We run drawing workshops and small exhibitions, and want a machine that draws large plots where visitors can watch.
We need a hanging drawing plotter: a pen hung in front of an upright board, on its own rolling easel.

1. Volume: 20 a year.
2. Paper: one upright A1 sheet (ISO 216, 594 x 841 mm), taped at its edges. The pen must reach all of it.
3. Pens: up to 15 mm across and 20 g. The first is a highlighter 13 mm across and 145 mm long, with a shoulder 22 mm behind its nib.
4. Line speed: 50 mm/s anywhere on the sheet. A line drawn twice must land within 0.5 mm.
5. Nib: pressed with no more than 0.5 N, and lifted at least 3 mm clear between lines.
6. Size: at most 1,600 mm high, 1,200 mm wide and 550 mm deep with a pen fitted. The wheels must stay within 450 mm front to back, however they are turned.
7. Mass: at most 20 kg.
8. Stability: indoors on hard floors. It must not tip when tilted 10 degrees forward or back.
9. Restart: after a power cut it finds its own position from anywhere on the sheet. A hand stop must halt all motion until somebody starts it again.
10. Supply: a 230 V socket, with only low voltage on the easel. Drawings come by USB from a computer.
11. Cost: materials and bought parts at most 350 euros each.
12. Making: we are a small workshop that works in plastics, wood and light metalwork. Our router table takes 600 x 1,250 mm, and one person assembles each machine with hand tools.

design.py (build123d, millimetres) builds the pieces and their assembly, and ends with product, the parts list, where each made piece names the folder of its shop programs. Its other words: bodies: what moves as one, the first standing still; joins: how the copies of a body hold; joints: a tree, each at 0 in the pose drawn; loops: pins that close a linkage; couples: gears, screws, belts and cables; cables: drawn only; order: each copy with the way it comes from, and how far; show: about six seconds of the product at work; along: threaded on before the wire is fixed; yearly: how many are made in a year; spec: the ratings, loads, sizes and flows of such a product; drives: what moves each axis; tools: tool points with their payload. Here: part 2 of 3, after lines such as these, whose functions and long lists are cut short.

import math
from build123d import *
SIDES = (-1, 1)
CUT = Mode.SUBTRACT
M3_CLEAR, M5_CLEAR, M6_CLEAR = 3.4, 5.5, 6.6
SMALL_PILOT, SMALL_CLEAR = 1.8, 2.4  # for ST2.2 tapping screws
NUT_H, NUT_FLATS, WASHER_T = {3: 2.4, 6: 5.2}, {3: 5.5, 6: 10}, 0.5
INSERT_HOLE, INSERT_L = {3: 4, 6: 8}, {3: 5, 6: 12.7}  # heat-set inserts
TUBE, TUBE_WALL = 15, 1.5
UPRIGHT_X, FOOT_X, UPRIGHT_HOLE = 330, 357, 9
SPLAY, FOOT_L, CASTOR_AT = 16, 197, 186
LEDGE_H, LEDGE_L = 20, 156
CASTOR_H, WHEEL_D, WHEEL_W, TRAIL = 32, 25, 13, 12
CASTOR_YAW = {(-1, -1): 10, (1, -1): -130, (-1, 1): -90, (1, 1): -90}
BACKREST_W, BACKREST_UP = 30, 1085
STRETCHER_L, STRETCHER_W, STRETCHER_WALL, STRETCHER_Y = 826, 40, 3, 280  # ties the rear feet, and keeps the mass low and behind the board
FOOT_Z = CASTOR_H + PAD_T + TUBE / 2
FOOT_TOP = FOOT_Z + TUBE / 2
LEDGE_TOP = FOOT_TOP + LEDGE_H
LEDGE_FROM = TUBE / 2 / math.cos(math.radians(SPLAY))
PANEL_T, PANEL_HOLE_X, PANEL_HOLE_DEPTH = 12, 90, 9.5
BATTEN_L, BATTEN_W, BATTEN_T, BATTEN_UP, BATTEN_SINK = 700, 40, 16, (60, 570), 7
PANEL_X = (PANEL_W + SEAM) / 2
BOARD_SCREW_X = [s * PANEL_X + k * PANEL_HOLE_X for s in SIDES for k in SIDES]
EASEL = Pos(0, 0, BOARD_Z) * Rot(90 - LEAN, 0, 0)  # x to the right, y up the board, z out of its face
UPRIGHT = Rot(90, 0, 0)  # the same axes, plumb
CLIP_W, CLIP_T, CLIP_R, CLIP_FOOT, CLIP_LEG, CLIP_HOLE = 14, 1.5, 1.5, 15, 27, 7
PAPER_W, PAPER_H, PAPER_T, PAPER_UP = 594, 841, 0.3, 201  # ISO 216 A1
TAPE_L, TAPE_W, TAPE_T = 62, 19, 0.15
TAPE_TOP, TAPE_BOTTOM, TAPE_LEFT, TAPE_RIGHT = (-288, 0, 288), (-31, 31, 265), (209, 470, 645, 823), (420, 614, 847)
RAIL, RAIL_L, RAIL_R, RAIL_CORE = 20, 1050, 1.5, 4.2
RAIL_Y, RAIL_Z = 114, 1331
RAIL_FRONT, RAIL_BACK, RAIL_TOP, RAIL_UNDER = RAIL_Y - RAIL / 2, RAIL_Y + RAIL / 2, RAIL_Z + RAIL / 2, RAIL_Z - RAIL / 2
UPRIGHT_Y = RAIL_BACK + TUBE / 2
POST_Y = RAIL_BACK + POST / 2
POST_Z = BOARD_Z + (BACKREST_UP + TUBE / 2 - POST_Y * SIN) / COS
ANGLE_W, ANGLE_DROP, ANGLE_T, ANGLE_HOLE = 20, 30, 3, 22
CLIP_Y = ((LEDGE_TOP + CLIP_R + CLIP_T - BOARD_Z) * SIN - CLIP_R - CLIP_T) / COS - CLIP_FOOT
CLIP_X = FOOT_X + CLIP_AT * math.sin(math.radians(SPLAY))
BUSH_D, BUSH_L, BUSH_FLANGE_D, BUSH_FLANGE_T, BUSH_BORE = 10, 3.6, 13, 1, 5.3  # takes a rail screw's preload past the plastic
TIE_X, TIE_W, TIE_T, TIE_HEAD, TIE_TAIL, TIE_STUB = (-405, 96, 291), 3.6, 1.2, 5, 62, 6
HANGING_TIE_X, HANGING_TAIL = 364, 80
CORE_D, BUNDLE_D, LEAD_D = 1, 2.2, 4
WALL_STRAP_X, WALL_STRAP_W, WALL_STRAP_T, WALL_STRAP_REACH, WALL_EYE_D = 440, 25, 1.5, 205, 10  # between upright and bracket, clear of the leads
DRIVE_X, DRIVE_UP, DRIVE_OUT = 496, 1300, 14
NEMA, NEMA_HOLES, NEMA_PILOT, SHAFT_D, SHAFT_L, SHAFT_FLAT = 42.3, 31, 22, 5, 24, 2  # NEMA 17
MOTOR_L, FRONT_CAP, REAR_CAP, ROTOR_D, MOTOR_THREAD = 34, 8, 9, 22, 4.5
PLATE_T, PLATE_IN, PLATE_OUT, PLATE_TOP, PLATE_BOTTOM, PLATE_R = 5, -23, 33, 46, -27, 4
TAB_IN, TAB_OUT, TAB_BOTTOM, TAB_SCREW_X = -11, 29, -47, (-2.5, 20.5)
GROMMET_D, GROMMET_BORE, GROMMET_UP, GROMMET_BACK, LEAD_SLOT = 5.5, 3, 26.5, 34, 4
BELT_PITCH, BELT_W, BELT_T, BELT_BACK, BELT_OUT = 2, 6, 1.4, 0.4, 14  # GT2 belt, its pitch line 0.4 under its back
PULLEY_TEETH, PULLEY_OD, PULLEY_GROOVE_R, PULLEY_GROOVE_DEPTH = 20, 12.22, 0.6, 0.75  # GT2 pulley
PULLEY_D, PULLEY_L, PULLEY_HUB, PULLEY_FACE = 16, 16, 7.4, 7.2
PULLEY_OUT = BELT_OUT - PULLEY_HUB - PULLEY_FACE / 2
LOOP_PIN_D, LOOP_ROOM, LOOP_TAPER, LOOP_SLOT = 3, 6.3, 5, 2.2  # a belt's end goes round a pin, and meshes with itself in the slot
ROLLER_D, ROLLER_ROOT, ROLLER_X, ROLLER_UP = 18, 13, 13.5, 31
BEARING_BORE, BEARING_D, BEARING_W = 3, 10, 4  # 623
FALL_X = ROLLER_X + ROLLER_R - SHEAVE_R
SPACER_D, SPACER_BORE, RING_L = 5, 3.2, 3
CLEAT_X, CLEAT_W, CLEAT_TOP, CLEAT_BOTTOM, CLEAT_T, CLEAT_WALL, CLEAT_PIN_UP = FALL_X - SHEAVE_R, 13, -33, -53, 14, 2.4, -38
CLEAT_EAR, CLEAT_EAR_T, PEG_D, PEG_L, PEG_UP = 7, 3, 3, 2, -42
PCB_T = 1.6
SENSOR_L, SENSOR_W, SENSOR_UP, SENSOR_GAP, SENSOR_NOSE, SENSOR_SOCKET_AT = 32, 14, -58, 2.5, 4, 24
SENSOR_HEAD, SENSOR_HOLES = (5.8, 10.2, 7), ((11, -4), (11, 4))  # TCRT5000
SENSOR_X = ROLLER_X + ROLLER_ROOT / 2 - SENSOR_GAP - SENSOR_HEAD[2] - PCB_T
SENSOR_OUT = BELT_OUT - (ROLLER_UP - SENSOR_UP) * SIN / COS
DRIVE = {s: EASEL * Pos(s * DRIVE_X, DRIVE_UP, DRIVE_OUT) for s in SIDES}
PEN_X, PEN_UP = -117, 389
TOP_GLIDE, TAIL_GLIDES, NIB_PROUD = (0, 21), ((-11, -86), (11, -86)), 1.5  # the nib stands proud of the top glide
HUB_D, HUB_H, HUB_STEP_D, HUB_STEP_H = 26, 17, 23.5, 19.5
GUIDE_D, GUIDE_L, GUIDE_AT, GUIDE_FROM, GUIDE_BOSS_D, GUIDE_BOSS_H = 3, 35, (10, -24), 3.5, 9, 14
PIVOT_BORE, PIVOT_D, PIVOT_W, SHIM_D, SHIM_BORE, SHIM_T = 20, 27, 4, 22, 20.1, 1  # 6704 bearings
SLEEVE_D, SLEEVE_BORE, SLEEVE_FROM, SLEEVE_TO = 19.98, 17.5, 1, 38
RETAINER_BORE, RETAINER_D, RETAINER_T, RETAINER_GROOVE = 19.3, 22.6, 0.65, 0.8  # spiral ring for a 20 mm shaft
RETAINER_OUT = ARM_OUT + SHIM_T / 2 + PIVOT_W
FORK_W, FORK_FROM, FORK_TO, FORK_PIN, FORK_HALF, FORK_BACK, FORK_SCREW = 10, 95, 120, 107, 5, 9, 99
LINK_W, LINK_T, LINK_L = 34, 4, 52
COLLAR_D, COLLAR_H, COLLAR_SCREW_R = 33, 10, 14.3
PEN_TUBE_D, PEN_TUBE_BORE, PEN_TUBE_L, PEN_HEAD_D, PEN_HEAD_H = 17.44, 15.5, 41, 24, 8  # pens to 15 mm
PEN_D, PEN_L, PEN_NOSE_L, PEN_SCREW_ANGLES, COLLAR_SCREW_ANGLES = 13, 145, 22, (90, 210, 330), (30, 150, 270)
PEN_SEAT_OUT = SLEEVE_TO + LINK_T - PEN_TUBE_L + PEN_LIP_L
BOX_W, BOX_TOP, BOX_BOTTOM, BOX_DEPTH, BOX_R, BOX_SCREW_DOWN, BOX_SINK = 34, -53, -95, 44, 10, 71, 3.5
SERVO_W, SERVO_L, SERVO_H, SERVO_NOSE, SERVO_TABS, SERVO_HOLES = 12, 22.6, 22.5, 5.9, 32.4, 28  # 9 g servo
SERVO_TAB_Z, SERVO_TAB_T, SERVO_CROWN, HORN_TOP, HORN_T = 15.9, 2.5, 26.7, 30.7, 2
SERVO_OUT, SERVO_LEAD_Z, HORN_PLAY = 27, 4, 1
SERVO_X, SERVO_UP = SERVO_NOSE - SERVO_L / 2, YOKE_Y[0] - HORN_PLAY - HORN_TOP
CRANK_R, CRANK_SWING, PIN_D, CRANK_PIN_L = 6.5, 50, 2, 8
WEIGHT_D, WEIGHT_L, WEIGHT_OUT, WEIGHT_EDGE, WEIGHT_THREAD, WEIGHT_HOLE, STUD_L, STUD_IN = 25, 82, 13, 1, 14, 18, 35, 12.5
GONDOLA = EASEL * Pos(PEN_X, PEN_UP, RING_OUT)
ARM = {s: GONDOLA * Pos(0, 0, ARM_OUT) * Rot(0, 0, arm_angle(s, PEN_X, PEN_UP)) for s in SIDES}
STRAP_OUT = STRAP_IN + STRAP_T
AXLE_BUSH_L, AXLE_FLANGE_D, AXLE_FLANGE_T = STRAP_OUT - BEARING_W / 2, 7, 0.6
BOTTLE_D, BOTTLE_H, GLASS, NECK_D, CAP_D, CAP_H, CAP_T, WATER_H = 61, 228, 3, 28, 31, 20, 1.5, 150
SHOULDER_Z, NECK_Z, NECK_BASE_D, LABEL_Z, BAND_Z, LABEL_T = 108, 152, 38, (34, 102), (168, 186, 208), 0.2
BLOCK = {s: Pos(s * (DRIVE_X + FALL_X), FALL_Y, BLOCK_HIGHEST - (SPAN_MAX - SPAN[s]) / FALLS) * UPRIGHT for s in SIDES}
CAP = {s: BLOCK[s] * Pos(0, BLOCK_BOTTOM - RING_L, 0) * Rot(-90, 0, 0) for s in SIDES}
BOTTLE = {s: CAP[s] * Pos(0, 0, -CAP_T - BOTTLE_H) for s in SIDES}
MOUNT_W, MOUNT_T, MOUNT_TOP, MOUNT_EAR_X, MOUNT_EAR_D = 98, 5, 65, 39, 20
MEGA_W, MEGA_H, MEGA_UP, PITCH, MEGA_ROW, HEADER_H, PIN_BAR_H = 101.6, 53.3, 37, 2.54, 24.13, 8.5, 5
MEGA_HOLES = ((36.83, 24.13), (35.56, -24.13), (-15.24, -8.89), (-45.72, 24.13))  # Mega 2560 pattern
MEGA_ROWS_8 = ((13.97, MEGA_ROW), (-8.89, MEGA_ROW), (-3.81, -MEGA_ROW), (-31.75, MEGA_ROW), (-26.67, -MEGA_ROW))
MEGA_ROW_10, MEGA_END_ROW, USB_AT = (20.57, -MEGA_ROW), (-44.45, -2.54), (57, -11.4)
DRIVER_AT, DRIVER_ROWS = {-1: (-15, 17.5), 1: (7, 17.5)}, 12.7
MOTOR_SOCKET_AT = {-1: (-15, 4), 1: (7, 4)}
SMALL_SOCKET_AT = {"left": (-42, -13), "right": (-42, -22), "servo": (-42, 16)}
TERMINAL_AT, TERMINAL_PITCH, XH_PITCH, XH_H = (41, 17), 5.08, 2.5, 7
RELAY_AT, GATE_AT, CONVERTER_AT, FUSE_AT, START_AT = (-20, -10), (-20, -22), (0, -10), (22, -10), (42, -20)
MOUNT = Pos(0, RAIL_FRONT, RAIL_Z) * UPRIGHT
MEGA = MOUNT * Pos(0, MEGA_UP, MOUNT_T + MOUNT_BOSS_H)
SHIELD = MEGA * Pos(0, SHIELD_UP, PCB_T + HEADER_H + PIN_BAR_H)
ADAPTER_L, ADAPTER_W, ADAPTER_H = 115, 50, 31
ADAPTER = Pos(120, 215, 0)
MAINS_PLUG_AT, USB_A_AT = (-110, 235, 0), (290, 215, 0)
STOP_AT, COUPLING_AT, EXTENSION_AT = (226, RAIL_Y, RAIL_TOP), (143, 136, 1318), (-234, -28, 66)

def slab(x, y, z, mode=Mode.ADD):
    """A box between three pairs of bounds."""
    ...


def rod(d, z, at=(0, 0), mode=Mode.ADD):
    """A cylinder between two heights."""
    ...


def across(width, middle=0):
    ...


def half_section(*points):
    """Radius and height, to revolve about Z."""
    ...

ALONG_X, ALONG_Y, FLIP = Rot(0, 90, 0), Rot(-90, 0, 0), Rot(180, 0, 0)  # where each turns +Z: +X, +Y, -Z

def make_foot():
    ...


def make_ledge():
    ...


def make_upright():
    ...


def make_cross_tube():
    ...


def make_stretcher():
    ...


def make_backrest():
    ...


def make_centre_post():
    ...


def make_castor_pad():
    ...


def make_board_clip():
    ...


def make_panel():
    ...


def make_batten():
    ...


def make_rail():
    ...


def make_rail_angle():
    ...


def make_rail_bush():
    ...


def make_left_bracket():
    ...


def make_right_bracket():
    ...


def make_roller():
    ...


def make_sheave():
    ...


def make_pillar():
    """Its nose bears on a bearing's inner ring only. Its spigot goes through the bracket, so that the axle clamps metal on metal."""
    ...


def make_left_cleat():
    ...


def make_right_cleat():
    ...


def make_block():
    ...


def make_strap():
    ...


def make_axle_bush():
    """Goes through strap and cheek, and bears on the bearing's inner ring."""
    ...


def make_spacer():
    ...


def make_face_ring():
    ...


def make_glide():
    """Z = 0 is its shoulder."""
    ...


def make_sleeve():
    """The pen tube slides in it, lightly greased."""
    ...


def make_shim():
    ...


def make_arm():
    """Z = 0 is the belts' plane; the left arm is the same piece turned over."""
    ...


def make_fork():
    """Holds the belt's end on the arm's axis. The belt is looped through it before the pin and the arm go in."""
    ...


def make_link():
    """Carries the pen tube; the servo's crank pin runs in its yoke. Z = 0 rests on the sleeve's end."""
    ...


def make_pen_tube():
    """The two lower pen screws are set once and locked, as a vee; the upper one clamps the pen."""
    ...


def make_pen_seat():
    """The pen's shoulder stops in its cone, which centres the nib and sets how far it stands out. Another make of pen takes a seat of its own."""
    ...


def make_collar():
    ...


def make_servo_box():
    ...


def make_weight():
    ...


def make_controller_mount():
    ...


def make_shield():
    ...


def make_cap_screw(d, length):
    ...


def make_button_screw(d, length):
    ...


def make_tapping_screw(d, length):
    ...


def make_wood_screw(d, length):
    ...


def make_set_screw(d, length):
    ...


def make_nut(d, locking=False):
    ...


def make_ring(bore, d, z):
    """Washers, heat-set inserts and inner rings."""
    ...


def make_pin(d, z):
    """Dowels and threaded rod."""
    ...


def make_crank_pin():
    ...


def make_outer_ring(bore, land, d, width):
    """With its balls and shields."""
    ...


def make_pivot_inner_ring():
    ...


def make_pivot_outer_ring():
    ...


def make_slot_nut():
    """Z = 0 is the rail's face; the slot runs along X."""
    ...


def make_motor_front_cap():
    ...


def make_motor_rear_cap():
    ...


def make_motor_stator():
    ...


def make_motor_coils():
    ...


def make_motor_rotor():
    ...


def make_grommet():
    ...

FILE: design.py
def make_belt_pulley():
    r, face = PULLEY_OD / 2, (PULLEY_HUB, PULLEY_HUB + PULLEY_FACE)
    with BuildPart() as pulley:
        rod(PULLEY_D, (0, PULLEY_HUB))
        with BuildSketch(Plane.XY.offset(PULLEY_HUB)):
            Circle(r)
            with PolarLocations(r - PULLEY_GROOVE_DEPTH + PULLEY_GROOVE_R, PULLEY_TEETH):
                Circle(PULLEY_GROOVE_R, mode=CUT)
        extrude(amount=PULLEY_FACE)
        rod(PULLEY_D, (face[1], PULLEY_L))
        rod(SHAFT_D + 0.02, (0, PULLEY_L), mode=CUT)
        with Locations(Pos(0, 0, PULLEY_HUB / 2) * ALONG_X):
            rod(3, (0, PULLEY_D / 2), mode=CUT)  # M3
    return pulley.part


def make_sensor_board():
    """The head stands at the origin."""
    with BuildPart() as board:
        slab((-SENSOR_NOSE, SENSOR_L - SENSOR_NOSE), across(SENSOR_W), (0, PCB_T))
        for place in SENSOR_HOLES:
            rod(SMALL_CLEAR, (0, PCB_T), place, CUT)
    return board.part


def make_sensor_head():
    w, length, high = SENSOR_HEAD
    with BuildPart() as head:
        slab(across(w), across(length), (PCB_T, PCB_T + high))
        for s in SIDES:
            rod(3, (PCB_T + high - 0.5, PCB_T + high), (0, s * 2), CUT)  # lamp and receiver
    return head.part


def make_xh_socket(ways):
    w = (ways - 1) * XH_PITCH + 4.9
    with BuildPart() as socket:
        slab(across(w), across(5.8), (0, XH_H))
        slab(across(w - 1.6), across(4.2), (1.5, XH_H), CUT)
        slab(across(2), (-2.9, -2), (3, XH_H), CUT)  # key
    return socket.part


def make_xh_plug(ways):
    w = (ways - 1) * XH_PITCH + 3.3
    with BuildPart() as plug:
        slab(across(w + 0.04), across(4.24), (1.5, XH_H + 2.5))
        slab(across(w + 1.6), across(4.24), (XH_H + 1.5, XH_H + 2.5))
        slab(across(1.8), (-2.8, -2), (3.5, XH_H + 2.5))
    return plug.part


def make_header(ways, rows=1):
    with BuildPart() as header:
        slab(across(ways * PITCH), across(rows * PITCH), (0, HEADER_H))
        with GridLocations(PITCH, PITCH, ways, rows):
            slab(across(0.66), across(0.66), (2, HEADER_H), CUT)
    return header.part


def make_pin_strip(ways):
    with BuildPart() as strip:
        slab(across(ways * PITCH), across(PITCH), (0, PIN_BAR_H))
        with GridLocations(PITCH, PITCH, ways, 1):
            slab(across(0.7), across(0.7), (-5.5, 0))
    return strip.part


def make_processor_board():
    with BuildPart() as board:
        slab(across(MEGA_W), across(MEGA_H), (0, PCB_T))
        for at in MEGA_HOLES:
            rod(3.2, (0, PCB_T), at, CUT)
    return board.part


def make_processor_chip():
    with BuildPart() as chip:
        slab(across(14), across(14), (0, 1.2))
    return chip.part


def make_processor_jack():
    with BuildPart() as jack:
        slab((-13, 0), across(9), (0, 11))
        with Locations(Pos(0, 0, 6.5) * ALONG_X):
            rod(6.3, (-9, 0), mode=CUT)
    return jack.part


def make_usb_socket():
    with BuildPart() as socket:
        slab((-16, 0), across(12), (0, 10.9))
        slab((-9, 0), across(8), across(7.3, 5.5), CUT)  # USB B
    return socket.part


def make_usb_b_plug():
    with BuildPart() as plug:
        slab((2, 20), across(12), across(11, 5.5))
        fillet(plug.edges().filter_by(Axis.X), 2)
        slab((-9, 2), across(8.04), across(7.34, 5.5))
        with Locations(Pos(0, 0, 5.5) * ALONG_X):
            rod(7, (20, 27))
    return plug.part


def make_usb_a_plug():
    with BuildPart() as plug:
        slab(across(16), (0, 24), (0, 8))
        fillet(plug.edges().filter_by(Axis.Y), 2)
        slab(across(12), (24, 36), across(4.5, 4))  # USB A
    return plug.part


def make_driver():
    """Z = 0 is the top of its sockets."""
    with BuildPart() as driver:
        slab(across(8 * PITCH), across(15.2), (2.5, 2.5 + PCB_T))
        for s in SIDES:
            slab(across(8 * PITCH), across(2.5, s * DRIVER_ROWS / 2), (0, 2.5))
        with GridLocations(PITCH, DRIVER_ROWS, 8, 2):
            slab(across(0.7), across(0.7), (-5.5, 0))
        slab(across(5), across(5), (4.1, 5))
        rod(3, (4.1, 5.5), (-7.6, 2))  # current trimmer
    return driver.part


def make_heat_sink():
    with BuildPart() as sink:
        slab(across(9), across(9), (0, 5))
        with GridLocations(2.6, 1, 3, 1):
            slab(across(1.4), across(9), (1.5, 5), CUT)
    return sink.part


def make_terminal_header():
    with BuildPart() as header:
        slab((-2, 10), across(4 * TERMINAL_PITCH + 2), (0, 8.6))
        slab((2, 10), across(4 * TERMINAL_PITCH), (1.5, 7), CUT)
    return header.part


def make_terminal_plug():
    with BuildPart() as plug:
        slab((2, 10), across(4 * TERMINAL_PITCH + 0.04), (1.48, 7.02))
        slab((10, 21), across(4 * TERMINAL_PITCH), (0, 14))
        with GridLocations(1, TERMINAL_PITCH, 1, 4):
            rod(3.6, (11, 14), (16, 0), CUT)
            slab((19, 21), across(3), (3, 7), CUT)
    return plug.part


def make_board_case(w, length, high):
    """Relay, gate, converter and fuse holder."""
    with BuildPart() as case:
        slab(across(w), across(length), (0, high))
    return case.part


def make_start_button():
    with BuildPart() as button:
        slab(across(12), across(12), (0, 4))
        rod(10, (4, 12))
    return button.part


def make_stop_switch():
    with BuildPart() as switch:
        slab(across(38), across(18), (0, 13))
        fillet(switch.edges().filter_by(Axis.Z), 5)
        with BuildSketch(Plane.XZ):
            Polygon((-8, 13), (8, 13), (8, 17), (0, 14.5), (-8, 14), align=None)
        extrude(amount=4.5, both=True)
    return switch.part


def make_barrel_coupling():
    with BuildPart() as coupling:
        revolve(half_section((0, -20), (3, -20), (5.5, -12), (5.5, -0.4), (4.5, 0), (5.5, 0.4), (5.5, 12), (3, 20), (0, 20)))
    return coupling.part


def make_servo_coupling():
    with BuildPart() as coupling:
        slab(across(8), across(26), across(4))
    return coupling.part


def make_extension_plug():
    with BuildPart() as plug:
        slab(across(14), across(6), across(10))
    return plug.part


def make_adapter():
    with BuildPart() as adapter:
        slab(across(ADAPTER_L), across(ADAPTER_W), (0, ADAPTER_H))
        fillet(adapter.edges(), 4)
    return adapter.part


def make_mains_plug():
    with BuildPart() as plug:
        with BuildSketch(Plane.YZ):
            with Locations((0, 7)):
                Polygon((-17.5, 0), (-13, -7), (13, -7), (17.5, 0), (13, 7), (-13, 7), align=None)  # Europlug, EN 50075
        extrude(amount=-36)
        with Locations(*[Pos(-36, s * 9.3, 7) * ALONG_X for s in SIDES]):
            rod(4, (-19, 0))
    return plug.part


def make_cable_tie(lead_d, tail):
    """Round the rail, with its head on top; it holds a lead on the rear upper edge."""
    r = RAIL / 2
    with BuildPart() as tie:
        with BuildSketch(Plane.YZ) as loop:
            Polygon((-r, -r), (r, -r), (r, r + lead_d), (r - lead_d, r + lead_d), (-r, r), align=None)
            inside = fillet(loop.vertices(), 1)
            offset(amount=TIE_T)
            add(inside, mode=CUT)
        extrude(amount=TIE_W / 2, both=True)
        slab(across(6), (-r, TIE_HEAD - r), (r + TIE_T / 2, r + TIE_HEAD))
        slab(across(TIE_W), across(TIE_T, TIE_HEAD / 2 - r), (r + TIE_HEAD, r + tail))
    return tie.part


def make_wall_strap():
    """One loop round the rail and through an eye in the wall, with its cam buckle on top."""
    front, eye = RAIL / 2 + 0.6, WALL_EYE_D / 2
    with BuildPart() as strap:
        with BuildSketch(Plane.YZ) as loop:
            Polygon((-RAIL / 2, -front), (WALL_STRAP_REACH, -eye), (WALL_STRAP_REACH, eye), (-RAIL / 2, front), align=None)
            inside = fillet(loop.vertices(), 1)
            offset(amount=WALL_STRAP_T)
            add(inside, mode=CUT)
        extrude(amount=WALL_STRAP_W / 2, both=True)
        slab(across(WALL_STRAP_W + 7), (80, 120), (8.3, 20))
    return strap.part


def make_servo_case():
    """Its shaft stands along Z; X runs toward the shaft's end of the case."""
    middle = SERVO_NOSE - SERVO_L / 2
    with BuildPart() as case:
        slab(across(SERVO_L, middle), across(SERVO_W), (0, SERVO_H))
        slab(across(SERVO_TABS, middle), across(SERVO_W), (SERVO_TAB_Z, SERVO_TAB_Z + SERVO_TAB_T))
        rod(11.4, (SERVO_H, SERVO_CROWN))
        rod(5.5, (SERVO_H, SERVO_CROWN), (-6.3, 0))
        rod(4.9, (SERVO_H - 2, SERVO_CROWN), mode=CUT)
        for s in SIDES:
            rod(SMALL_CLEAR, (SERVO_TAB_Z, SERVO_TAB_Z + SERVO_TAB_T), (middle + s * SERVO_HOLES / 2, 0), CUT)
    return case.part


def make_servo_horn():
    with BuildPart() as horn:
        rod(4.8, (SERVO_H - 1.9, HORN_TOP))
        rod(7, (SERVO_CROWN + 0.3, HORN_TOP))
        with BuildSketch(Plane.XY.offset(HORN_TOP)):
            SlotCenterPoint((CRANK_R / 2, 0), (CRANK_R + 1, 0), 5)
            with Locations((CRANK_R, 0)):
                Circle(PIN_D / 2, mode=CUT)  # M2
        extrude(amount=-HORN_T)
    return horn.part


def make_pen():
    r = PEN_D / 2
    with BuildPart() as pen:
        revolve(half_section((0, 0), (0.6, 0), (2, 3), (2, 7), (3.5, 7), (r - 1, PEN_NOSE_L), (r, PEN_NOSE_L), (r, PEN_L - 2), (r - 1.5, PEN_L), (0, PEN_L)))
    return pen.part


def neck_r(z):
    return NECK_BASE_D / 2 + (z - NECK_Z) * (CAP_D - 1 - NECK_BASE_D) / 2 / (BAND_Z[2] - NECK_Z)


def bottle_section(inset, floor):
    r, top = BOTTLE_D / 2 - inset, BOTTLE_H - CAP_H + CAP_T
    with BuildSketch(Plane.XZ) as section:
        with BuildLine():
            Line((0, floor), (r - 7, floor))
            RadiusArc((r - 7, floor), (r, floor + 7), -7)
            Line((r, floor + 7), (r, SHOULDER_Z))
            Spline((r, SHOULDER_Z), (neck_r(NECK_Z) - inset, NECK_Z), tangents=((0, 1), (-0.07, 1)))
            Polyline((neck_r(NECK_Z) - inset, NECK_Z), (neck_r(BAND_Z[2]) - inset, BAND_Z[2]), (NECK_D / 2 - inset, top),
                     (NECK_D / 2 - inset, BOTTLE_H), (0, BOTTLE_H), (0, floor))
        make_face()
    return section.sketch


def make_bottle():
    with BuildPart() as bottle:
        revolve(bottle_section(0, 0))
        revolve(bottle_section(GLASS, 2 * GLASS), mode=CUT)
    return bottle.part


def make_water():
    with BuildPart() as water:
        revolve(bottle_section(GLASS + 0.1, 2 * GLASS))
        split(bisect_by=Plane.XY.offset(WATER_H), keep=Keep.BOTTOM)
    return water.part


def make_label(z, r):
    with BuildPart() as label:
        revolve(half_section((r[0], z[0]), (r[0] + LABEL_T, z[0]), (r[1] + LABEL_T, z[1]), (r[1], z[1])))
    return label.part


def make_bottle_cap():
    with BuildPart() as cap:
        rod(CAP_D, (-CAP_H, 0))
        fillet(cap.edges().sort_by(Axis.Z)[-1], 2)
        rod(NECK_D, (-CAP_H, -CAP_T), mode=CUT)
        rod(M3_CLEAR, (-CAP_T, 0), mode=CUT)
    return cap.part


def make_paper():
    with BuildPart() as paper:
        slab(across(PAPER_W), (0, PAPER_H), (0, PAPER_T))
    return paper.part


def make_tape():
    """The paper's edge lies along X, under the half toward -Y."""
    with BuildPart() as tape:
        slab(across(TAPE_L), across(TAPE_W), (PAPER_T, PAPER_T + TAPE_T))
        slab(across(TAPE_L), (0, TAPE_W / 2), (0, PAPER_T))
    return tape.part


def make_castor_stem():
    with BuildPart() as stem:
        rod(6, (CASTOR_H, CASTOR_H + 25))
        rod(22, (CASTOR_H - 3, CASTOR_H))
        rod(6, (CASTOR_H - 5, CASTOR_H - 3))
    return stem.part


def make_castor_fork():
    top, outside = CASTOR_H - 3.1, WHEEL_W / 2 + 2
    with BuildPart() as fork:
        with BuildSketch(Plane.XZ):
            Polygon((-8, top - 2), (-8, top - 5), (TRAIL - 3, WHEEL_D / 2 - 4), (TRAIL + 4, WHEEL_D / 2 - 4), (TRAIL + 4, WHEEL_D / 2 + 3), (8, top - 2), align=None)
        extrude(amount=outside, both=True)
        slab(across(40), across(WHEEL_W + 1), (0, top - 2), CUT)
        rod(24, (top - 2.5, top))
        rod(6.1, (top - 2.5, top), mode=CUT)
        with Locations(Pos(TRAIL, 0, WHEEL_D / 2) * ALONG_Y):
            rod(4, across(2 * outside + 2))
    return fork.part


def make_castor_wheel():
    with BuildPart() as wheel:
        rod(WHEEL_D, across(WHEEL_W))
        fillet(wheel.edges().filter_by(GeomType.CIRCLE), 2.5)
        rod(4.1, across(WHEEL_W), mode=CUT)
    return wheel.part


# ---- Places

CORNERS = [(s, end) for end in SIDES for s in SIDES]  # side, and front (-1) or rear (1)
FOOT = {(s, end): Pos(s * FOOT_X, UPRIGHT_Y, 0) * Rot(0, 0, end * (90 - s * SPLAY)) for s, end in CORNERS}
TURNED_OVER = {(s, end): FLIP if s * end > 0 else Pos() for s, end in CORNERS}
CASTOR = {c: Pos((FOOT[c] * Pos(CASTOR_AT, 0, 0)).position) * Rot(0, 0, CASTOR_YAW[c]) for c in CORNERS}
CLIP = {s: Pos(s * CLIP_X, CLIP_Y, LEDGE_TOP) * Rot(0, 0, 90) for s in SIDES}
TAPES = ([Pos(x, PAPER_UP + PAPER_H, 0) for x in TAPE_TOP] + [Pos(x, PAPER_UP, 0) * Rot(0, 0, 180) for x in TAPE_BOTTOM]
         + [Pos(-PAPER_W / 2, up, 0) * Rot(0, 0, 90) for up in TAPE_LEFT] + [Pos(PAPER_W / 2, up, 0) * Rot(0, 0, -90) for up in TAPE_RIGHT])
BEHIND_RAIL = [Pos(s * UPRIGHT_X, RAIL_BACK, RAIL_Z) * ALONG_Y for s in SIDES]
UNDER_RAIL = Pos(0, RAIL_Y, RAIL_UNDER) * FLIP
ON_RAIL = [MOUNT * Pos(x, 0, 0) for x in [s * (DRIVE_X + x) for s in SIDES for x in TAB_SCREW_X] + [s * MOUNT_EAR_X for s in SIDES]]
POST_SCREW = Pos(0, RAIL_BACK, RAIL_UNDER - ANGLE_HOLE) * UPRIGHT
MOTOR = {s: DRIVE[s] * Pos(0, 0, -PLATE_T) for s in SIDES}
INBOARD = {s: Rot(0, 0, 90 + s * 90) for s in SIDES}
PULLEY = {s: DRIVE[s] * Pos(0, 0, PULLEY_OUT) * INBOARD[s] for s in SIDES}
MOTOR_HOLES = [DRIVE[s] * Pos(i * NEMA_HOLES / 2, j * NEMA_HOLES / 2, 0) for s in SIDES for i in SIDES for j in SIDES]
INNER = {s: DRIVE[s] * Pos(-s * ROLLER_X, ROLLER_UP, 0) for s in SIDES}
OUTER = {s: DRIVE[s] * Pos(s * ROLLER_X, ROLLER_UP, 0) for s in SIDES}
CLEAT_SCREW = {s: DRIVE[s] * Pos(s * FALL_X, CLEAT_TOP, 0) for s in SIDES}
ROLLER_AXLES = [*INNER.values(), *OUTER.values()]
ROLLERS = [place * Pos(0, 0, BELT_OUT) for place in ROLLER_AXLES]
SHEAVES = list(BLOCK.values())
BLOCK_FACES = [BLOCK[s] * turn for turn in (Pos(), FLIP) for s in SIDES]  # front, then rear
SENSOR = {s: DRIVE[s] * Location(Plane((s * SENSOR_X, SENSOR_UP, SENSOR_OUT), x_dir=(0, 0, -1), z_dir=(s, 0, 0))) for s in SIDES}
SENSOR_SOCKET = {s: SENSOR[s] * Pos(SENSOR_SOCKET_AT, 0, 0) * FLIP * Rot(0, 0, 90) for s in SIDES}
GLIDES = [GONDOLA * Pos(*TOP_GLIDE), *[GONDOLA * Pos(*place, -NIB_PROUD) for place in TAIL_GLIDES]]
ARM_SIDE = {-1: ARM[-1] * Rot(0, 180, 0), 1: ARM[1]}
LINK = GONDOLA * Pos(0, 0, SLEEVE_TO)
PEN_HEAD = LINK * Pos(0, 0, LINK_T)
SERVO = GONDOLA * Location(Plane((SERVO_X, SERVO_UP, SERVO_OUT), x_dir=(-1, 0, 0), z_dir=(0, 1, 0)))
HORN = SERVO * Rot(0, 0, 180 + CRANK_SWING / 2)
HANGER = GONDOLA * Pos(0, BOX_BOTTOM, WEIGHT_OUT) * ALONG_Y
ON_MEGA, ON_SHIELD = MEGA * Pos(0, 0, PCB_T), SHIELD * Pos(0, 0, PCB_T)
MOTOR_SOCKETS = [ON_SHIELD * Pos(*MOTOR_SOCKET_AT[s]) for s in SIDES]
SMALL_SOCKETS = [ON_SHIELD * Pos(*at) for at in SMALL_SOCKET_AT.values()] + list(SENSOR_SOCKET.values())
TERMINAL, USB = ON_SHIELD * Pos(*TERMINAL_AT), ON_MEGA * Pos(*USB_AT)
COUPLING = Pos(COUPLING_AT) * Rot(0, -35, 0)
SERVO_COUPLING = GONDOLA * Pos(-3, -230, 32) * Rot(0, 0, 20)

if __name__ == "__main__":
    foot, ledge, upright, pad, clip, panel = make_foot(), make_ledge(), make_upright(), make_castor_pad(), make_board_clip(), make_panel()
    castor_stem, castor_fork, castor_wheel, tape, slot_nut = make_castor_stem(), make_castor_fork(), make_castor_wheel(), make_tape(), make_slot_nut()
    front_cap, rear_cap, stator, coils, rotor = make_motor_front_cap(), make_motor_rear_cap(), make_motor_stator(), make_motor_coils(), make_motor_rotor()
    belt_pulley, roller, sheave, pillar, spacer = make_belt_pulley(), make_roller(), make_sheave(), make_pillar(), make_spacer()
    sensor_board, sensor_head, grommet, rail_bush, axle_bush = make_sensor_board(), make_sensor_head(), make_grommet(), make_rail_bush(), make_axle_bush()
    block, strap, bottle, water, bottle_cap = make_block(), make_strap(), make_bottle(), make_water(), make_bottle_cap()
    label = make_label(LABEL_Z, [BOTTLE_D / 2] * 2)
    neck_band, neck_foil = [make_label(z, [neck_r(h) for h in z]) for z in (BAND_Z[:2], BAND_Z[1:])]
    arm, fork, shim, glide = make_arm(), make_fork(), make_shim(), make_glide()
    motor_bearing = make_ring(SHAFT_D + 0.04, 16, (0, 5))
    inner_ring, outer_ring = make_ring(BEARING_BORE, 5.2, (0, BEARING_W)), make_outer_ring(5.3, 8, BEARING_D, BEARING_W)
    pivot_inner, pivot_outer = make_pivot_inner_ring(), make_pivot_outer_ring()
    washer, m3_insert = make_ring(3.2, 7, (0, WASHER_T)), make_ring(3, INSERT_HOLE[3], (-INSERT_L[3], 0))
    m3_lock_nut, m6_lock_nut, m6_nut = make_nut(3, True), make_nut(6, True), make_nut(6)
    m3x10, m3x30, m5x6 = [make_cap_screw(*size) for size in ((3, 10), (3, 30), (5, 6))]
    m3x8, m5x10, grub, pen_grub = make_button_screw(3, 8), make_button_screw(5, 10), make_set_screw(3, 6), make_set_screw(3, 10)
    st2x6, st2x9, st3x9, st3x38 = [make_tapping_screw(*size) for size in ((2.2, 6.5), (2.2, 9.5), (3.5, 9.5), (3.5, 38))]
    batten, wood_screw = make_batten(), make_wood_screw(3.5, 25)
    fork_pin, cleat_pin = make_pin(LOOP_PIN_D, (0, 2 * FORK_HALF)), make_pin(LOOP_PIN_D, (0, CLEAT_T))
    short_tie, wall_strap = make_cable_tie(LEAD_D, TIE_STUB), make_wall_strap()
    header, pin_strip, driver, heat_sink = make_header(8), make_pin_strip(8), make_driver(), make_heat_sink()
    motor_socket, motor_plug, small_socket, small_plug = make_xh_socket(4), make_xh_plug(4), make_xh_socket(3), make_xh_plug(3)

    assembly = Compound(children=[
        *[FOOT[c] * Pos(0, 0, FOOT_Z) * TURNED_OVER[c] * foot for c in CORNERS],  # Foot
        *[FOOT[c] * Pos(LEDGE_FROM, 0, FOOT_TOP + LEDGE_H / 2) * TURNED_OVER[c] * ledge for c in CORNERS[:2]],  # Ledge
        *[FOOT[c] * Pos(CASTOR_AT, 0, CASTOR_H) * pad for c in CORNERS],  # Castor pad
        *[Pos(s * UPRIGHT_X, UPRIGHT_Y, FOOT_TOP + TUBE) * upright for s in SIDES],  # Upright
        Pos(0, UPRIGHT_Y, FOOT_TOP + TUBE / 2) * make_cross_tube(),  # Cross tube-1
        Pos(0, STRETCHER_Y, FOOT_TOP + STRETCHER_W / 2) * make_stretcher(),  # Stretcher-1
        EASEL * Pos(0, BACKREST_UP, -PANEL_T - BACKREST_W / 2) * make_backrest(),  # Backrest-1
        Pos(0, POST_Y, POST_Z) * make_centre_post(),  # Centre post-1
        *[CASTOR[c] * castor_stem for c in CORNERS],  # Castor stem
        *[CASTOR[c] * castor_fork for c in CORNERS],  # Castor fork
        *[CASTOR[c] * Pos(TRAIL, 0, WHEEL_D / 2) * ALONG_Y * castor_wheel for c in CORNERS],  # Castor wheel
        *[FOOT[c] * Pos(CASTOR_AT, 0, FOOT_TOP) * m6_lock_nut for c in CORNERS],  # Castor nut
        *[EASEL * Pos(s * PANEL_X, 0, 0) * panel for s in SIDES],  # Panel
        *[EASEL * Pos(0, up, -PANEL_T) * FLIP * batten for up in BATTEN_UP],  # Batten
        *[EASEL * Pos(x, up, -PANEL_T - BATTEN_T) * FLIP * wood_screw for up in BATTEN_UP for x in BOARD_SCREW_X],  # Batten screw
        *[EASEL * Pos(x, BACKREST_UP, -PANEL_T - BACKREST_W) * FLIP * st3x38 for x in BOARD_SCREW_X],  # Panel screw
        *[CLIP[s] * clip for s in SIDES],  # Board clip
        *[CLIP[s] * Pos(CLIP_HOLE, 0, CLIP_T) * st3x9 for s in SIDES],  # Clip screw
        EASEL * Pos(0, PAPER_UP, 0) * make_paper(),  # Paper-1
        *[EASEL * place * tape for place in TAPES],  # Tape
        Pos(0, RAIL_Y, RAIL_Z) * make_rail(),  # Rail-1
        *[place * slot_nut for place in (*ON_RAIL, *BEHIND_RAIL, UNDER_RAIL)],  # Slot nut
        *[place * rail_bush for place in ON_RAIL],  # Rail bush
        *[place * Pos(0, 0, BUSH_L + BUSH_FLANGE_T) * m5x10 for place in ON_RAIL],  # Rail screw
        *[place * Pos(0, 0, TUBE_WALL) * m5x6 for place in BEHIND_RAIL],  # Upright screw
        Pos(0, RAIL_BACK, RAIL_UNDER) * FLIP * make_rail_angle(),  # Rail angle-1
        UNDER_RAIL * Pos(0, 0, ANGLE_T) * make_button_screw(5, 8),  # Angle screw-1
        POST_SCREW * Pos(0, 0, ANGLE_T) * make_tapping_screw(4.2, 9.5),  # Post screw-1
        Pos(TIE_X[0], RAIL_Y, RAIL_Z) * make_cable_tie(BUNDLE_D, TIE_TAIL),  # Long tie-1
        *[Pos(x, RAIL_Y, RAIL_Z) * short_tie for x in TIE_X[1:]],  # Short tie
        Pos(HANGING_TIE_X, RAIL_Y, RAIL_Z) * Rot(0, 180, 0) * make_cable_tie(BUNDLE_D, HANGING_TAIL),  # Hanging tie-1
        *[Pos(s * WALL_STRAP_X, RAIL_Y, RAIL_Z) * wall_strap for s in SIDES],  # Wall strap
        DRIVE[-1] * make_left_bracket(),  # Left bracket-1
        DRIVE[1] * make_right_bracket(),  # Right bracket-1
        *[MOTOR[s] * stator for s in SIDES],  # Motor stator
        *[MOTOR[s] * coils for s in SIDES],  # Motor coils
        *[MOTOR[s] * front_cap for s in SIDES],  # Motor front cap
        *[MOTOR[s] * rear_cap for s in SIDES],  # Motor rear cap
        *[MOTOR[s] * Pos(0, 0, z) * motor_bearing for z in (-4, 0.8 - MOTOR_L) for s in SIDES],  # Motor bearing
        *[MOTOR[s] * INBOARD[s] * rotor for s in SIDES],  # Motor rotor
        *[place * washer for place in MOTOR_HOLES],  # Motor washer
        *[place * Pos(0, 0, WASHER_T) * washer for place in MOTOR_HOLES],  # Spring washer
        *[place * Pos(0, 0, 2 * WASHER_T) * m3x10 for place in MOTOR_HOLES],  # Motor screw
        *[DRIVE[s] * Pos(s * PLATE_IN, GROMMET_UP, -GROMMET_BACK) * INBOARD[s] * ALONG_X * grommet for s in SIDES],  # Grommet
        *[PULLEY[s] * belt_pulley for s in SIDES],  # Belt pulley
        *[PULLEY[s] * Pos(SHAFT_FLAT + 6, 0, PULLEY_HUB / 2) * ALONG_X * grub for s in SIDES],  # Pulley screw
        *[place * roller for place in ROLLERS],  # Roller
        *[place * sheave for place in SHEAVES],  # Sheave
        *[place * Pos(0, 0, -BEARING_W / 2) * inner_ring for place in ROLLERS + SHEAVES],  # Inner ring
        *[place * Pos(0, 0, -BEARING_W / 2) * outer_ring for place in ROLLERS + SHEAVES],  # Outer ring
        *[place * pillar for place in ROLLER_AXLES],  # Pillar
        *[place * Pos(0, 0, BEARING_W / 2) * m3x30 for place in ROLLERS],  # Roller axle
        *[place * Pos(0, 0, -PLATE_T) * FLIP * washer for place in ROLLER_AXLES],  # Axle washer
        *[place * Pos(0, 0, -PLATE_T - WASHER_T) * FLIP * m3_lock_nut for place in ROLLER_AXLES],  # Axle nut
        *[CLEAT_SCREW[s] * m3_insert for s in SIDES],  # Bracket insert
        DRIVE[-1] * make_left_cleat(),  # Left cleat-1
        DRIVE[1] * make_right_cleat(),  # Right cleat-1
        *[DRIVE[s] * Pos(s * CLEAT_X, CLEAT_PIN_UP, 0) * cleat_pin for s in SIDES],  # Cleat pin
        *[CLEAT_SCREW[s] * Pos(0, 0, CLEAT_EAR_T) * m3x8 for s in SIDES],  # Cleat screw
        *[SENSOR[s] * sensor_board for s in SIDES],  # Sensor board
        *[SENSOR[s] * sensor_head for s in SIDES],  # Sensor head
        *[SENSOR[s] * Pos(*place, PCB_T) * st2x6 for s in SIDES for place in SENSOR_HOLES],  # Sensor screw
        *[BLOCK[s] * block for s in SIDES],  # Block
        *[BLOCK[s] * strap for s in SIDES],  # Strap
        *[place * Pos(0, 0, BEARING_W / 2) * axle_bush for place in BLOCK_FACES],  # Axle bush
        *[place * Pos(0, 0, STRAP_OUT + AXLE_FLANGE_T) * m3x30 for place in BLOCK_FACES[:2]],  # Block axle
        *[place * Pos(0, 0, STRAP_OUT + AXLE_FLANGE_T) * m3_lock_nut for place in BLOCK_FACES[2:]],  # Block nut
        *[CAP[s] * spacer for s in SIDES],  # Spacer
        *[CAP[s] * Pos(0, 0, RING_L) * FLIP * m3_insert for s in SIDES],  # Block insert
        *[CAP[s] * bottle_cap for s in SIDES],  # Bottle cap
        *[CAP[s] * Pos(0, 0, -CAP_T) * FLIP * washer for s in SIDES],  # Cap washer
        *[CAP[s] * Pos(0, 0, -CAP_T - WASHER_T) * FLIP * m3x10 for s in SIDES],  # Cap screw
        *[BOTTLE[s] * bottle for s in SIDES],  # Bottle
        *[BOTTLE[s] * water for s in SIDES],  # Water
        *[BOTTLE[s] * label for s in SIDES],  # Bottle label
        *[BOTTLE[s] * neck_band for s in SIDES],  # Neck band
        *[BOTTLE[s] * neck_foil for s in SIDES],  # Neck foil
        GONDOLA * make_face_ring(),  # Face ring-1
        *[place * glide for place in GLIDES],  # Glide
        GONDOLA * make_sleeve(),  # Sleeve-1
        *[GONDOLA * Pos(0, 0, HUB_STEP_H + k * (SHIM_T + PIVOT_W)) * shim for k in range(2)],  # Shim
        *[ARM_SIDE[s] * Pos(0, 0, SHIM_T / 2) * pivot_inner for s in SIDES],  # Pivot inner ring
        *[ARM_SIDE[s] * Pos(0, 0, SHIM_T / 2) * pivot_outer for s in SIDES],  # Pivot outer ring
        GONDOLA * Pos(0, 0, RETAINER_OUT) * make_ring(RETAINER_BORE, RETAINER_D, (0, RETAINER_T)),  # Retaining ring-1
        *[ARM_SIDE[s] * arm for s in SIDES],  # Arm
        *[ARM_SIDE[s] * fork for s in SIDES],  # Fork
        *[ARM_SIDE[s] * Pos(0, FORK_SCREW, FORK_BACK) * st2x9 for s in SIDES],  # Fork screw
        *[ARM_SIDE[s] * Pos(0, FORK_PIN, -FORK_HALF) * fork_pin for s in SIDES],  # Fork pin

        GONDOLA * Pos(*GUIDE_AT, GUIDE_FROM) * make_pin(GUIDE_D, (0, GUIDE_L)),  # Guide pin-1
        GONDOLA * Pos(0, -BOX_SCREW_DOWN, 0) * FLIP * m3_insert,  # Spine insert-1
        GONDOLA * make_servo_box(),  # Servo box-1
        GONDOLA * Pos(0, -BOX_SCREW_DOWN, BOX_DEPTH - BOX_SINK) * make_cap_screw(3, 40),  # Box screw-1
        SERVO * make_servo_case(),  # Servo case-1
        HORN * make_servo_horn(),  # Servo horn-1
        HORN * Pos(CRANK_R, 0, HORN_TOP - HORN_T) * make_crank_pin(),  # Crank pin-1
        *[SERVO * Pos(SERVO_X + s * SERVO_HOLES / 2, 0, SERVO_TAB_Z + SERVO_TAB_T) * st2x9 for s in SIDES],  # Servo screw
        HANGER * FLIP * make_ring(6, INSERT_HOLE[6], (-INSERT_L[6], 0)),  # Weight insert-1
        HANGER * Pos(0, 0, STUD_IN) * make_pin(6, (-STUD_L, 0)),  # Weight stud-1
        *[HANGER * Pos(0, 0, -k * NUT_H[6]) * m6_nut for k in (1, 2)],  # Weight nut
        HANGER * Pos(0, 0, -2 * NUT_H[6]) * make_weight(),  # Weight-1
        SERVO_COUPLING * make_servo_coupling(),  # Servo coupling-1
        Pos(EXTENSION_AT) * make_extension_plug(),  # Extension plug-1
        LINK * make_link(),  # Link-1
        PEN_HEAD * make_pen_tube(),  # Pen tube-1
        GONDOLA * Pos(0, 0, PEN_SEAT_OUT) * make_pen_seat(),  # Pen seat-1
        PEN_HEAD * make_collar(),  # Collar-1
        *[LINK * Rot(0, 0, a) * Pos(COLLAR_SCREW_R, 0, 0) * FLIP * st2x9 for a in COLLAR_SCREW_ANGLES],  # Collar screw
        *[PEN_HEAD * Rot(0, 0, a) * Pos(PEN_D / 2 + 10, 0, PEN_HEAD_H / 2) * ALONG_X * pen_grub for a in PEN_SCREW_ANGLES],  # Pen screw
        EASEL * Pos(PEN_X, PEN_UP, PAPER_T) * make_pen(),  # Pen-1
        MOUNT * make_controller_mount(),  # Controller mount-1
        MEGA * make_processor_board(),  # Processor board-1
        ON_MEGA * Pos(-3, 0, 0) * make_processor_chip(),  # Processor chip-1
        ON_MEGA * Pos(52.6, 19, 0) * make_processor_jack(),  # Processor jack-1
        USB * make_usb_socket(),  # USB socket-1
        *[ON_MEGA * Pos(*at) * header for at in MEGA_ROWS_8],  # Header
        ON_MEGA * Pos(*MEGA_ROW_10) * make_header(10),  # Long header-1
        ON_MEGA * Pos(*MEGA_END_ROW) * Rot(0, 0, 90) * make_header(18, 2),  # End header-1
        *[ON_MEGA * Pos(*at) * st2x6 for at in MEGA_HOLES],  # Processor screw
        SHIELD * make_shield(),  # Shield-1
        *[ON_MEGA * Pos(*at, HEADER_H) * pin_strip for at in MEGA_ROWS_8],  # Pin strip
        ON_MEGA * Pos(*MEGA_ROW_10, HEADER_H) * make_pin_strip(10),  # Long pin strip-1
        *[ON_SHIELD * Pos(*DRIVER_AT[s]) * Pos(0, k * DRIVER_ROWS / 2) * header for s in SIDES for k in SIDES],  # Driver socket
        *[ON_SHIELD * Pos(*DRIVER_AT[s], HEADER_H) * driver for s in SIDES],  # Driver
        *[ON_SHIELD * Pos(*DRIVER_AT[s], HEADER_H + 5) * heat_sink for s in SIDES],  # Heat sink
        *[place * motor_socket for place in MOTOR_SOCKETS],  # Motor socket
        *[place * motor_plug for place in MOTOR_SOCKETS],  # Motor plug
        *[place * small_socket for place in SMALL_SOCKETS],  # Signal socket
        *[place * small_plug for place in SMALL_SOCKETS],  # Signal plug
        TERMINAL * make_terminal_header(),  # Terminal header-1
        TERMINAL * make_terminal_plug(),  # Terminal plug-1
        ON_SHIELD * Pos(*RELAY_AT) * make_board_case(20, 10, 11.5),  # Stop relay-1
        ON_SHIELD * Pos(*GATE_AT) * make_board_case(19.3, 6.4, 4),  # Step gate-1
        ON_SHIELD * Pos(*CONVERTER_AT) * make_board_case(11.7, 7.6, 10.2),  # Converter-1
        ON_SHIELD * Pos(*FUSE_AT) * make_board_case(22, 10, 12),  # Fuse holder-1
        ON_SHIELD * Pos(*START_AT) * make_start_button(),  # Start button-1
        USB * make_usb_b_plug(),  # USB plug-1
        Pos(USB_A_AT) * make_usb_a_plug(),  # Computer plug-1
        Pos(STOP_AT) * make_stop_switch(),  # Stop switch-1
        COUPLING * make_barrel_coupling(),  # Barrel coupling-1
        ADAPTER * make_adapter(),  # Adapter-1
        Pos(MAINS_PLUG_AT) * make_mains_plug(),  # Mains plug-1
    ])


# ---- The product

def at(place, x=0, y=0, z=0):
    return list((place * Pos(x, y, z)).position)


def way(place, x=0, y=0, z=1):
    return list((place * Pos(x, y, z)).position - place.position)


def copies(name, *numbers):
    return [f"{name}-{n}" for n in numbers]


def each(number, *names):
    return [f"{name}-{number}" for name in names]


def made(name, material, finish):
    return {name: {"folder": name.lower().replace(" ", "_"), "material": material, "finish": finish}}


def bought(unit, finish, material, **grams):
    return {name.replace("_", " "): {"bought": unit, "finish": finish, "material": material, "grams": g} for name, g in grams.items()}


def thread(male, d, pitch, start, end):
    return {"male": male, "d": d, "pitch": pitch, "from": list(start), "to": list(end)}


BLUE, WHITE, BLACK, STAND_PAINT = "#10239a plastic", "white plastic", "black plastic", "#3b3733 paint"
STEEL, ALUMINIUM, ACETAL = "mild steel S235", "aluminium 6061-T6", "acetal (POM)"
STEPPER = "stepper motor NEMA 17, 34 long, 1.8 deg, 0.84 A, 5.8 ohm, 9 mH, 0.28 N m"
PROCESSOR, HOME_SENSOR, SERVO_UNIT = "Arduino Mega 2560 board", "reflective optical sensor module TCRT5000, 5 V", "micro servo SG90 5 V, 0.16 N m, with horn"
CASTOR_UNIT, BOTTLE_UNIT, PIVOT_UNIT = "swivel castor 25 mm with M6 stem", "glass bottle 0.33 l, filled with water", "ball bearing 6704-2Z 20 x 27 x 4"

pieces = {}
for name in ("Foot", "Ledge", "Castor pad", "Upright", "Cross tube", "Stretcher", "Backrest", "Centre post"):
    pieces |= made(name, STEEL, STAND_PAINT)
for name in ("Left bracket", "Right bracket", "Block", "Face ring", "Arm", "Collar", "Servo box", "Controller mount"):
    pieces |= made(name, "PETG", BLUE)
for name in ("Left cleat", "Strap", "Fork", "Link"):
    pieces |= made(name, "PETG", WHITE)
for name in ("Rail bush", "Roller", "Pillar", "Axle bush", "Spacer", "Pen tube"):
    pieces |= made(name, ALUMINIUM, "aluminium")
pieces |= (
    made("Rail", "aluminium 6063-T6", "aluminium") | made("Rail angle", "aluminium 6063-T6", "aluminium") | made("Board clip", "stainless steel 304", "stainless steel")
    | made("Panel", "plywood", "#e9e6e2 paint") | made("Batten", "beech", "beech") | made("Sleeve", "brass C360", "brass") | made("Shim", "brass C360", "brass")
    | made("Right cleat", "PETG", "#9aab45 plastic") | made("Sheave", ACETAL, BLUE) | made("Glide", ACETAL, WHITE) | made("Pen seat", ACETAL, WHITE)
    | made("Weight", "free-cutting steel 11SMnPb30", "nickel") | made("Shield", "FR4", "#a3201c plastic")
    | bought(CASTOR_UNIT, "zinc steel", "steel", Castor_stem=14, Castor_fork=16) | bought(CASTOR_UNIT, "dark grey plastic", "PP", Castor_wheel=6)
    | bought("drawing card A1", "#dedcf0 paint", "card", Paper=120) | bought("masking tape 19 mm", "#d9c28e paint", "card", Tape=0.25)
    | bought("slot nut M5 for 20 series profile", "zinc steel", "steel", Slot_nut=2)
    | bought("cable tie 3.6 x 150", "dark grey plastic", "PA6", Long_tie=0.8) | bought("cable tie 3.6 x 120", WHITE, "PA6", Short_tie=0.5)
    | bought("cable tie 3.6 x 200", WHITE, "PA6", Hanging_tie=1) | bought("extension plug and socket, 3 pole", WHITE, "PA6", Extension_plug=0.8)
    | bought("cam-buckle strap 25 mm, 1 m long, rated 1250 N a ply", BLACK, "PA6", Wall_strap=80)
    | bought(STEPPER, "blackened steel", "steel", Motor_stator=115) | bought(STEPPER, "copper", "copper", Motor_coils=26)
    | bought(STEPPER, "aluminium", "aluminium", Motor_front_cap=22, Motor_rear_cap=25) | bought(STEPPER, "steel", "steel", Motor_bearing=5, Motor_rotor=48)
    | bought("cable grommet with sleeve, 3 mm", "black rubber", "rubber", Grommet=0.3)
    | bought("timing pulley GT2, 20 teeth, bore 5, for 6 mm belt", "aluminium", "aluminium", Belt_pulley=6)
    | bought(HOME_SENSOR, "#3a1c3c plastic", "FR4", Sensor_board=2) | bought(HOME_SENSOR, BLACK, "PC", Sensor_head=0.4)
    | bought("heat-set insert M6, 12.7 long, 8.7 over the knurl, for a hole of 8", "brass", "brass", Weight_insert=2.8)
    | bought(BOTTLE_UNIT, "clear", "glass", Bottle=290) | bought(BOTTLE_UNIT, "#1b1d16 paint", "card", Bottle_label=2, Neck_band=0.4)
    | bought(BOTTLE_UNIT, "#9b8d55 paint", "card", Neck_foil=0.5) | bought(BOTTLE_UNIT, "clear", "water", Water=290)
    | bought("screw cap 28 mm with a centre hole", "#8a7c48 plastic", "PP", Bottle_cap=3.5)
    | bought(PIVOT_UNIT, "steel", "steel", Pivot_inner_ring=2.2, Pivot_outer_ring=3.7)
    | bought(SERVO_UNIT, "#1c3fd0 plastic", "ABS", Servo_case=8.5) | bought(SERVO_UNIT, WHITE, "PA6", Servo_horn=0.5)
    | bought("slotted headless screw with shank, ISO 2342 M2 x 8", "steel", "steel", Crank_pin=0.2)
    | bought("spiral retaining ring of flat wire for a 20 mm shaft", "stainless steel", "stainless steel", Retaining_ring=0.5)
    | bought("servo plug and socket, 3 pole", BLACK, "PA6", Servo_coupling=1) | bought("highlighter pen 13 mm", "#a9b648 plastic", "PP", Pen=13)
    | bought(PROCESSOR, "#0b6c8c plastic", "FR4", Processor_board=20) | bought(PROCESSOR, "nickel", "steel", USB_socket=4)
    | bought(PROCESSOR, BLACK, "PA6", Processor_chip=0.5, Processor_jack=1.7, Header=0.7, Long_header=0.9, End_header=3)
    | bought("stacking pin strip 1 x 8, 2.54", BLACK, "PA6", Pin_strip=0.6) | bought("stacking pin strip 1 x 10, 2.54", BLACK, "PA6", Long_pin_strip=0.8)
    | bought("socket strip 1 x 8, 2.54", BLACK, "PA6", Driver_socket=0.7) | bought("stepper driver module A4988, 35 V 1 A", "#2a1418 plastic", "FR4", Driver=1.6)
    | bought("stick-on heat sink 9 x 9 x 5", "aluminium", "aluminium", Heat_sink=0.7)
    | bought("JST XH socket, 4 pole", BLACK, "PA6", Motor_socket=0.4) | bought("JST XH plug, 4 pole", BLACK, "PA6", Motor_plug=0.4)
    | bought("JST XH socket, 3 pole", BLACK, "PA6", Signal_socket=0.3) | bought("JST XH plug, 3 pole", BLACK, "PA6", Signal_plug=0.3)
    | bought("terminal header 4 pole, 5.08, 12 A", "#2f8a46 plastic", "PA6", Terminal_header=2)
    | bought("screw terminal plug 4 pole, 5.08, 12 A", "#2f8a46 plastic", "PA6", Terminal_plug=7)
    | bought("signal relay 12 V, 2 changeover contacts, 2 A", BLACK, "PA6", Stop_relay=4.5) | bought("quad AND gate 74HC08, DIP-14", BLACK, "PA6", Step_gate=1)
    | bought("step-down converter 12 V to 5 V, 1 A", BLACK, "PA6", Converter=2) | bought("fuse holder with 3 A fuse", BLACK, "PA6", Fuse_holder=2.5)
    | bought("push button 12 mm, 1 make contact", "#2f8a46 plastic", "PA6", Start_button=1.5)
    | bought("USB B plug", "#6f9fd0 plastic", "PVC", USB_plug=6) | bought("USB A plug", "#6f9fd0 plastic", "PVC", Computer_plug=6)
    | bought("latching cord switch 12 V 6 A", BLACK, "ABS", Stop_switch=10) | bought("barrel plug and socket 5.5 x 2.1", BLACK, "PVC", Barrel_coupling=7)
    | bought("enclosed power adapter 230 V to 12 V 5 A, fused, double insulated, class II", BLACK, "ABS", Adapter=220) | bought("mains plug 230 V 2.5 A", BLACK, "PVC", Mains_plug=20)
    | {name: {"bought": standard} | ({"finish": "zinc steel"} if standard.startswith("ISO") else {}) for standard, names in {
        "ISO7040 M6": ["Castor nut"], "WOOD 3.5x25": ["Batten screw"], "TAPPING 3.5x38": ["Panel screw"], "TAPPING 3.5x9.5": ["Clip screw"],
        "ISO7380 M5x10": ["Rail screw"], "ISO4762 M5x6": ["Upright screw"], "ISO7380 M5x8": ["Angle screw"], "TAPPING 4.2x9.5": ["Post screw"],
        "ISO7089 M3": ["Motor washer", "Axle washer"], "DIN137 M3": ["Spring washer"], "NYLON M3": ["Cap washer"], "ISO4762 M3x10": ["Motor screw", "Cap screw"],
        "ISO4026 M3x6": ["Pulley screw"], "BEARING 623": ["Inner ring", "Outer ring"], "ISO7380 M3x8": ["Cleat screw"],
        "ISO4762 M3x30": ["Roller axle", "Block axle"], "ISO10511 M3": ["Axle nut", "Block nut"], "INSERT M3x5": ["Bracket insert", "Block insert", "Spine insert"],
        "TAPPING 2.2x6.5": ["Sensor screw", "Processor screw"], "ISO2338 3x14": ["Cleat pin"],
        "TAPPING 2.2x9.5": ["Fork screw", "Collar screw", "Servo screw"], "ISO2338 3x10": ["Fork pin"], "ISO2338 3x35": ["Guide pin"],
        "ISO4762 M3x40": ["Box screw"], "ROD M6x35": ["Weight stud"],
        "ISO4032 M6": ["Weight nut"], "ISO4026 M3x10": ["Pen screw"]}.items() for name in names}
)
# Pulley screws, the pen lift's crank pin, cleat screws, the two lower pen screws and the screws in the bottle caps take removable thread locker.
pieces["Paper"]["prop"] = True
pieces["Cap screw"]["finish"] = "stainless steel"  # its nylon washer seals the cap
pieces["Slot nut"]["threads"] = [thread(False, 5, 0.8, (0, 0, -0.8), (0, 0, -4.8))]
pieces["Castor stem"]["threads"] = [thread(True, 6, 1, (0, 0, CASTOR_H), (0, 0, CASTOR_H + 25))]
pieces["Motor front cap"]["threads"] = [thread(False, 3, 0.5, (i * NEMA_HOLES / 2, j * NEMA_HOLES / 2, 0), (i * NEMA_HOLES / 2, j * NEMA_HOLES / 2, -MOTOR_THREAD)) for i in SIDES for j in SIDES]
pieces["Crank pin"]["threads"] = [thread(True, PIN_D, 0.4, (0, 0, 0), (0, 0, HORN_T))]
pieces["Servo horn"]["threads"] = [thread(False, PIN_D, 0.4, (CRANK_R, 0, HORN_TOP), (CRANK_R, 0, HORN_TOP - HORN_T))]
pieces["Belt pulley"]["threads"] = [thread(False, 3, 0.5, (PULLEY_D / 2, 0, PULLEY_HUB / 2), (SHAFT_D / 2, 0, PULLEY_HUB / 2))]
pieces["Weight insert"]["threads"] = [thread(False, 6, 1, (0, 0, 0), (0, 0, -INSERT_L[6]))]
pieces["Weight"]["threads"] = [thread(False, 6, 1, (0, 0, 0), (0, 0, -WEIGHT_THREAD))]
pieces["Bottle"]["threads"] = [thread(True, NECK_D, 3, (0, 0, BOTTLE_H), (0, 0, BOTTLE_H - 14))]
pieces["Bottle cap"]["threads"] = [thread(False, NECK_D, 3, (0, 0, -CAP_T), (0, 0, -CAP_H))]

NUMBER = {-1: 1, 1: 2}  # the copies of the left and the right side
STOP_PARTS = each(1, "Stop relay", "Step gate", "Converter", "Fuse holder", "Start button")
OUT, UP_BOARD = way(EASEL), way(EASEL, 0, 1, 0)
IN, DOWN_BOARD = way(EASEL, 0, 0, -1), way(EASEL, 0, -1, 0)
FRONT, REAR, ABOVE, BELOW = [0, -1, 0], [0, 1, 0], [0, 0, 1], [0, 0, -1]

bodies = {
    "frame": ["Foot-1"],
    "gondola": each(1, "Face ring", "Sleeve", "Retaining ring", "Guide pin", "Spine insert", "Servo box", "Box screw", "Servo case", "Weight insert",
                    "Weight stud", "Weight") + [c for n in (1, 2) for c in each(n, "Shim", "Pivot inner ring", "Servo screw", "Weight nut")] + copies("Glide", 1, 2, 3)
    + ["Servo coupling-1"],  # it dangles on the servo's lead
    "pen carrier": each(1, "Link", "Pen tube", "Pen seat", "Collar", "Pen") + copies("Collar screw", 1, 2, 3) + copies("Pen screw", 1, 2, 3),
    "horn": ["Servo horn-1", "Crank pin-1"],
}
joints, couples, drives = [], [], []
joins = [  # the stand is MIG welded
    *[[f"Foot-{n}", f"Castor pad-{n}", "weld"] for n in (1, 2, 3, 4)],
    *[[f"Foot-{n}", "Cross tube-1", "weld"] for n in (1, 2, 3, 4)],
    *[[a, b, "weld"] for n in (1, 2) for a, b in ((f"Foot-{n}", f"Foot-{n + 2}"), (f"Ledge-{n}", f"Foot-{n}"), (f"Ledge-{n}", "Cross tube-1"),
                                                 ("Cross tube-1", f"Upright-{n}"), ("Backrest-1", f"Upright-{n}"))],
    ["Centre post-1", "Backrest-1", "weld"], ["Stretcher-1", "Foot-3", "weld"], ["Stretcher-1", "Foot-4", "weld"],
    *[[f"Tape-{n}", other, "glue"] for n, place in enumerate(TAPES, 1) for other in ("Paper-1", "Panel-1" if place.position.X < 0 else "Panel-2")],
    *[[c, "Rail-1", "tie"] for c in ("Long tie-1", "Short tie-1", "Short tie-2", "Hanging tie-1", "Wall strap-1", "Wall strap-2")],
    ["Stop switch-1", "Rail-1", "glue"],  # a self-adhesive pad
    *[[f"Outer ring-{n}", f"Roller-{n}", "glue"] for n in range(1, 5)],  # retaining compound
    *[[f"Outer ring-{n + 4}", f"Sheave-{n}", "press"] for n in (1, 2)],  # past the barb
    ["Glide-1", "Face ring-1", "press"], *[[c, "Servo box-1", "press"] for c in copies("Glide", 2, 3)],
    *[[c, "Face ring-1", "glue"] for c in each(1, "Sleeve", "Guide pin")],
    ["Spine insert-1", "Face ring-1", "press"], ["Weight insert-1", "Servo box-1", "press"],
    *[[c, "Shield-1", "solder"] for c in copies("Pin strip", 1, 2, 3, 4, 5) + copies("Driver socket", 1, 2, 3, 4) + copies("Motor socket", 1, 2)
      + copies("Signal socket", 1, 2, 3) + ["Long pin strip-1", "Terminal header-1"] + STOP_PARTS],
    *[[c, "Processor board-1", "solder"] for c in copies("Header", 1, 2, 3, 4, 5) + each(1, "Long header", "End header", "Processor chip", "Processor jack", "USB socket")],
    *[[f"Pin strip-{n}", f"Header-{n}", "press"] for n in range(1, 6)], ["Long pin strip-1", "Long header-1", "press"],
    *[[f"Driver socket-{n}", f"Driver-{(n + 1) // 2}", "press"] for n in (1, 2, 3, 4)],
    *[[f"Signal plug-{n}", f"Signal socket-{n}", "press"] for n in range(1, 6)],
    ["Terminal plug-1", "Terminal header-1", "press"], ["USB plug-1", "USB socket-1", "press"],
]


def hinge(name, on, moves, place, members=None, **more):
    joints.append({"name": name, "type": "hinge", "on": on, "moves": moves, "at": at(place), "axis": way(place), **more})
    if members:
        bodies[moves] = members
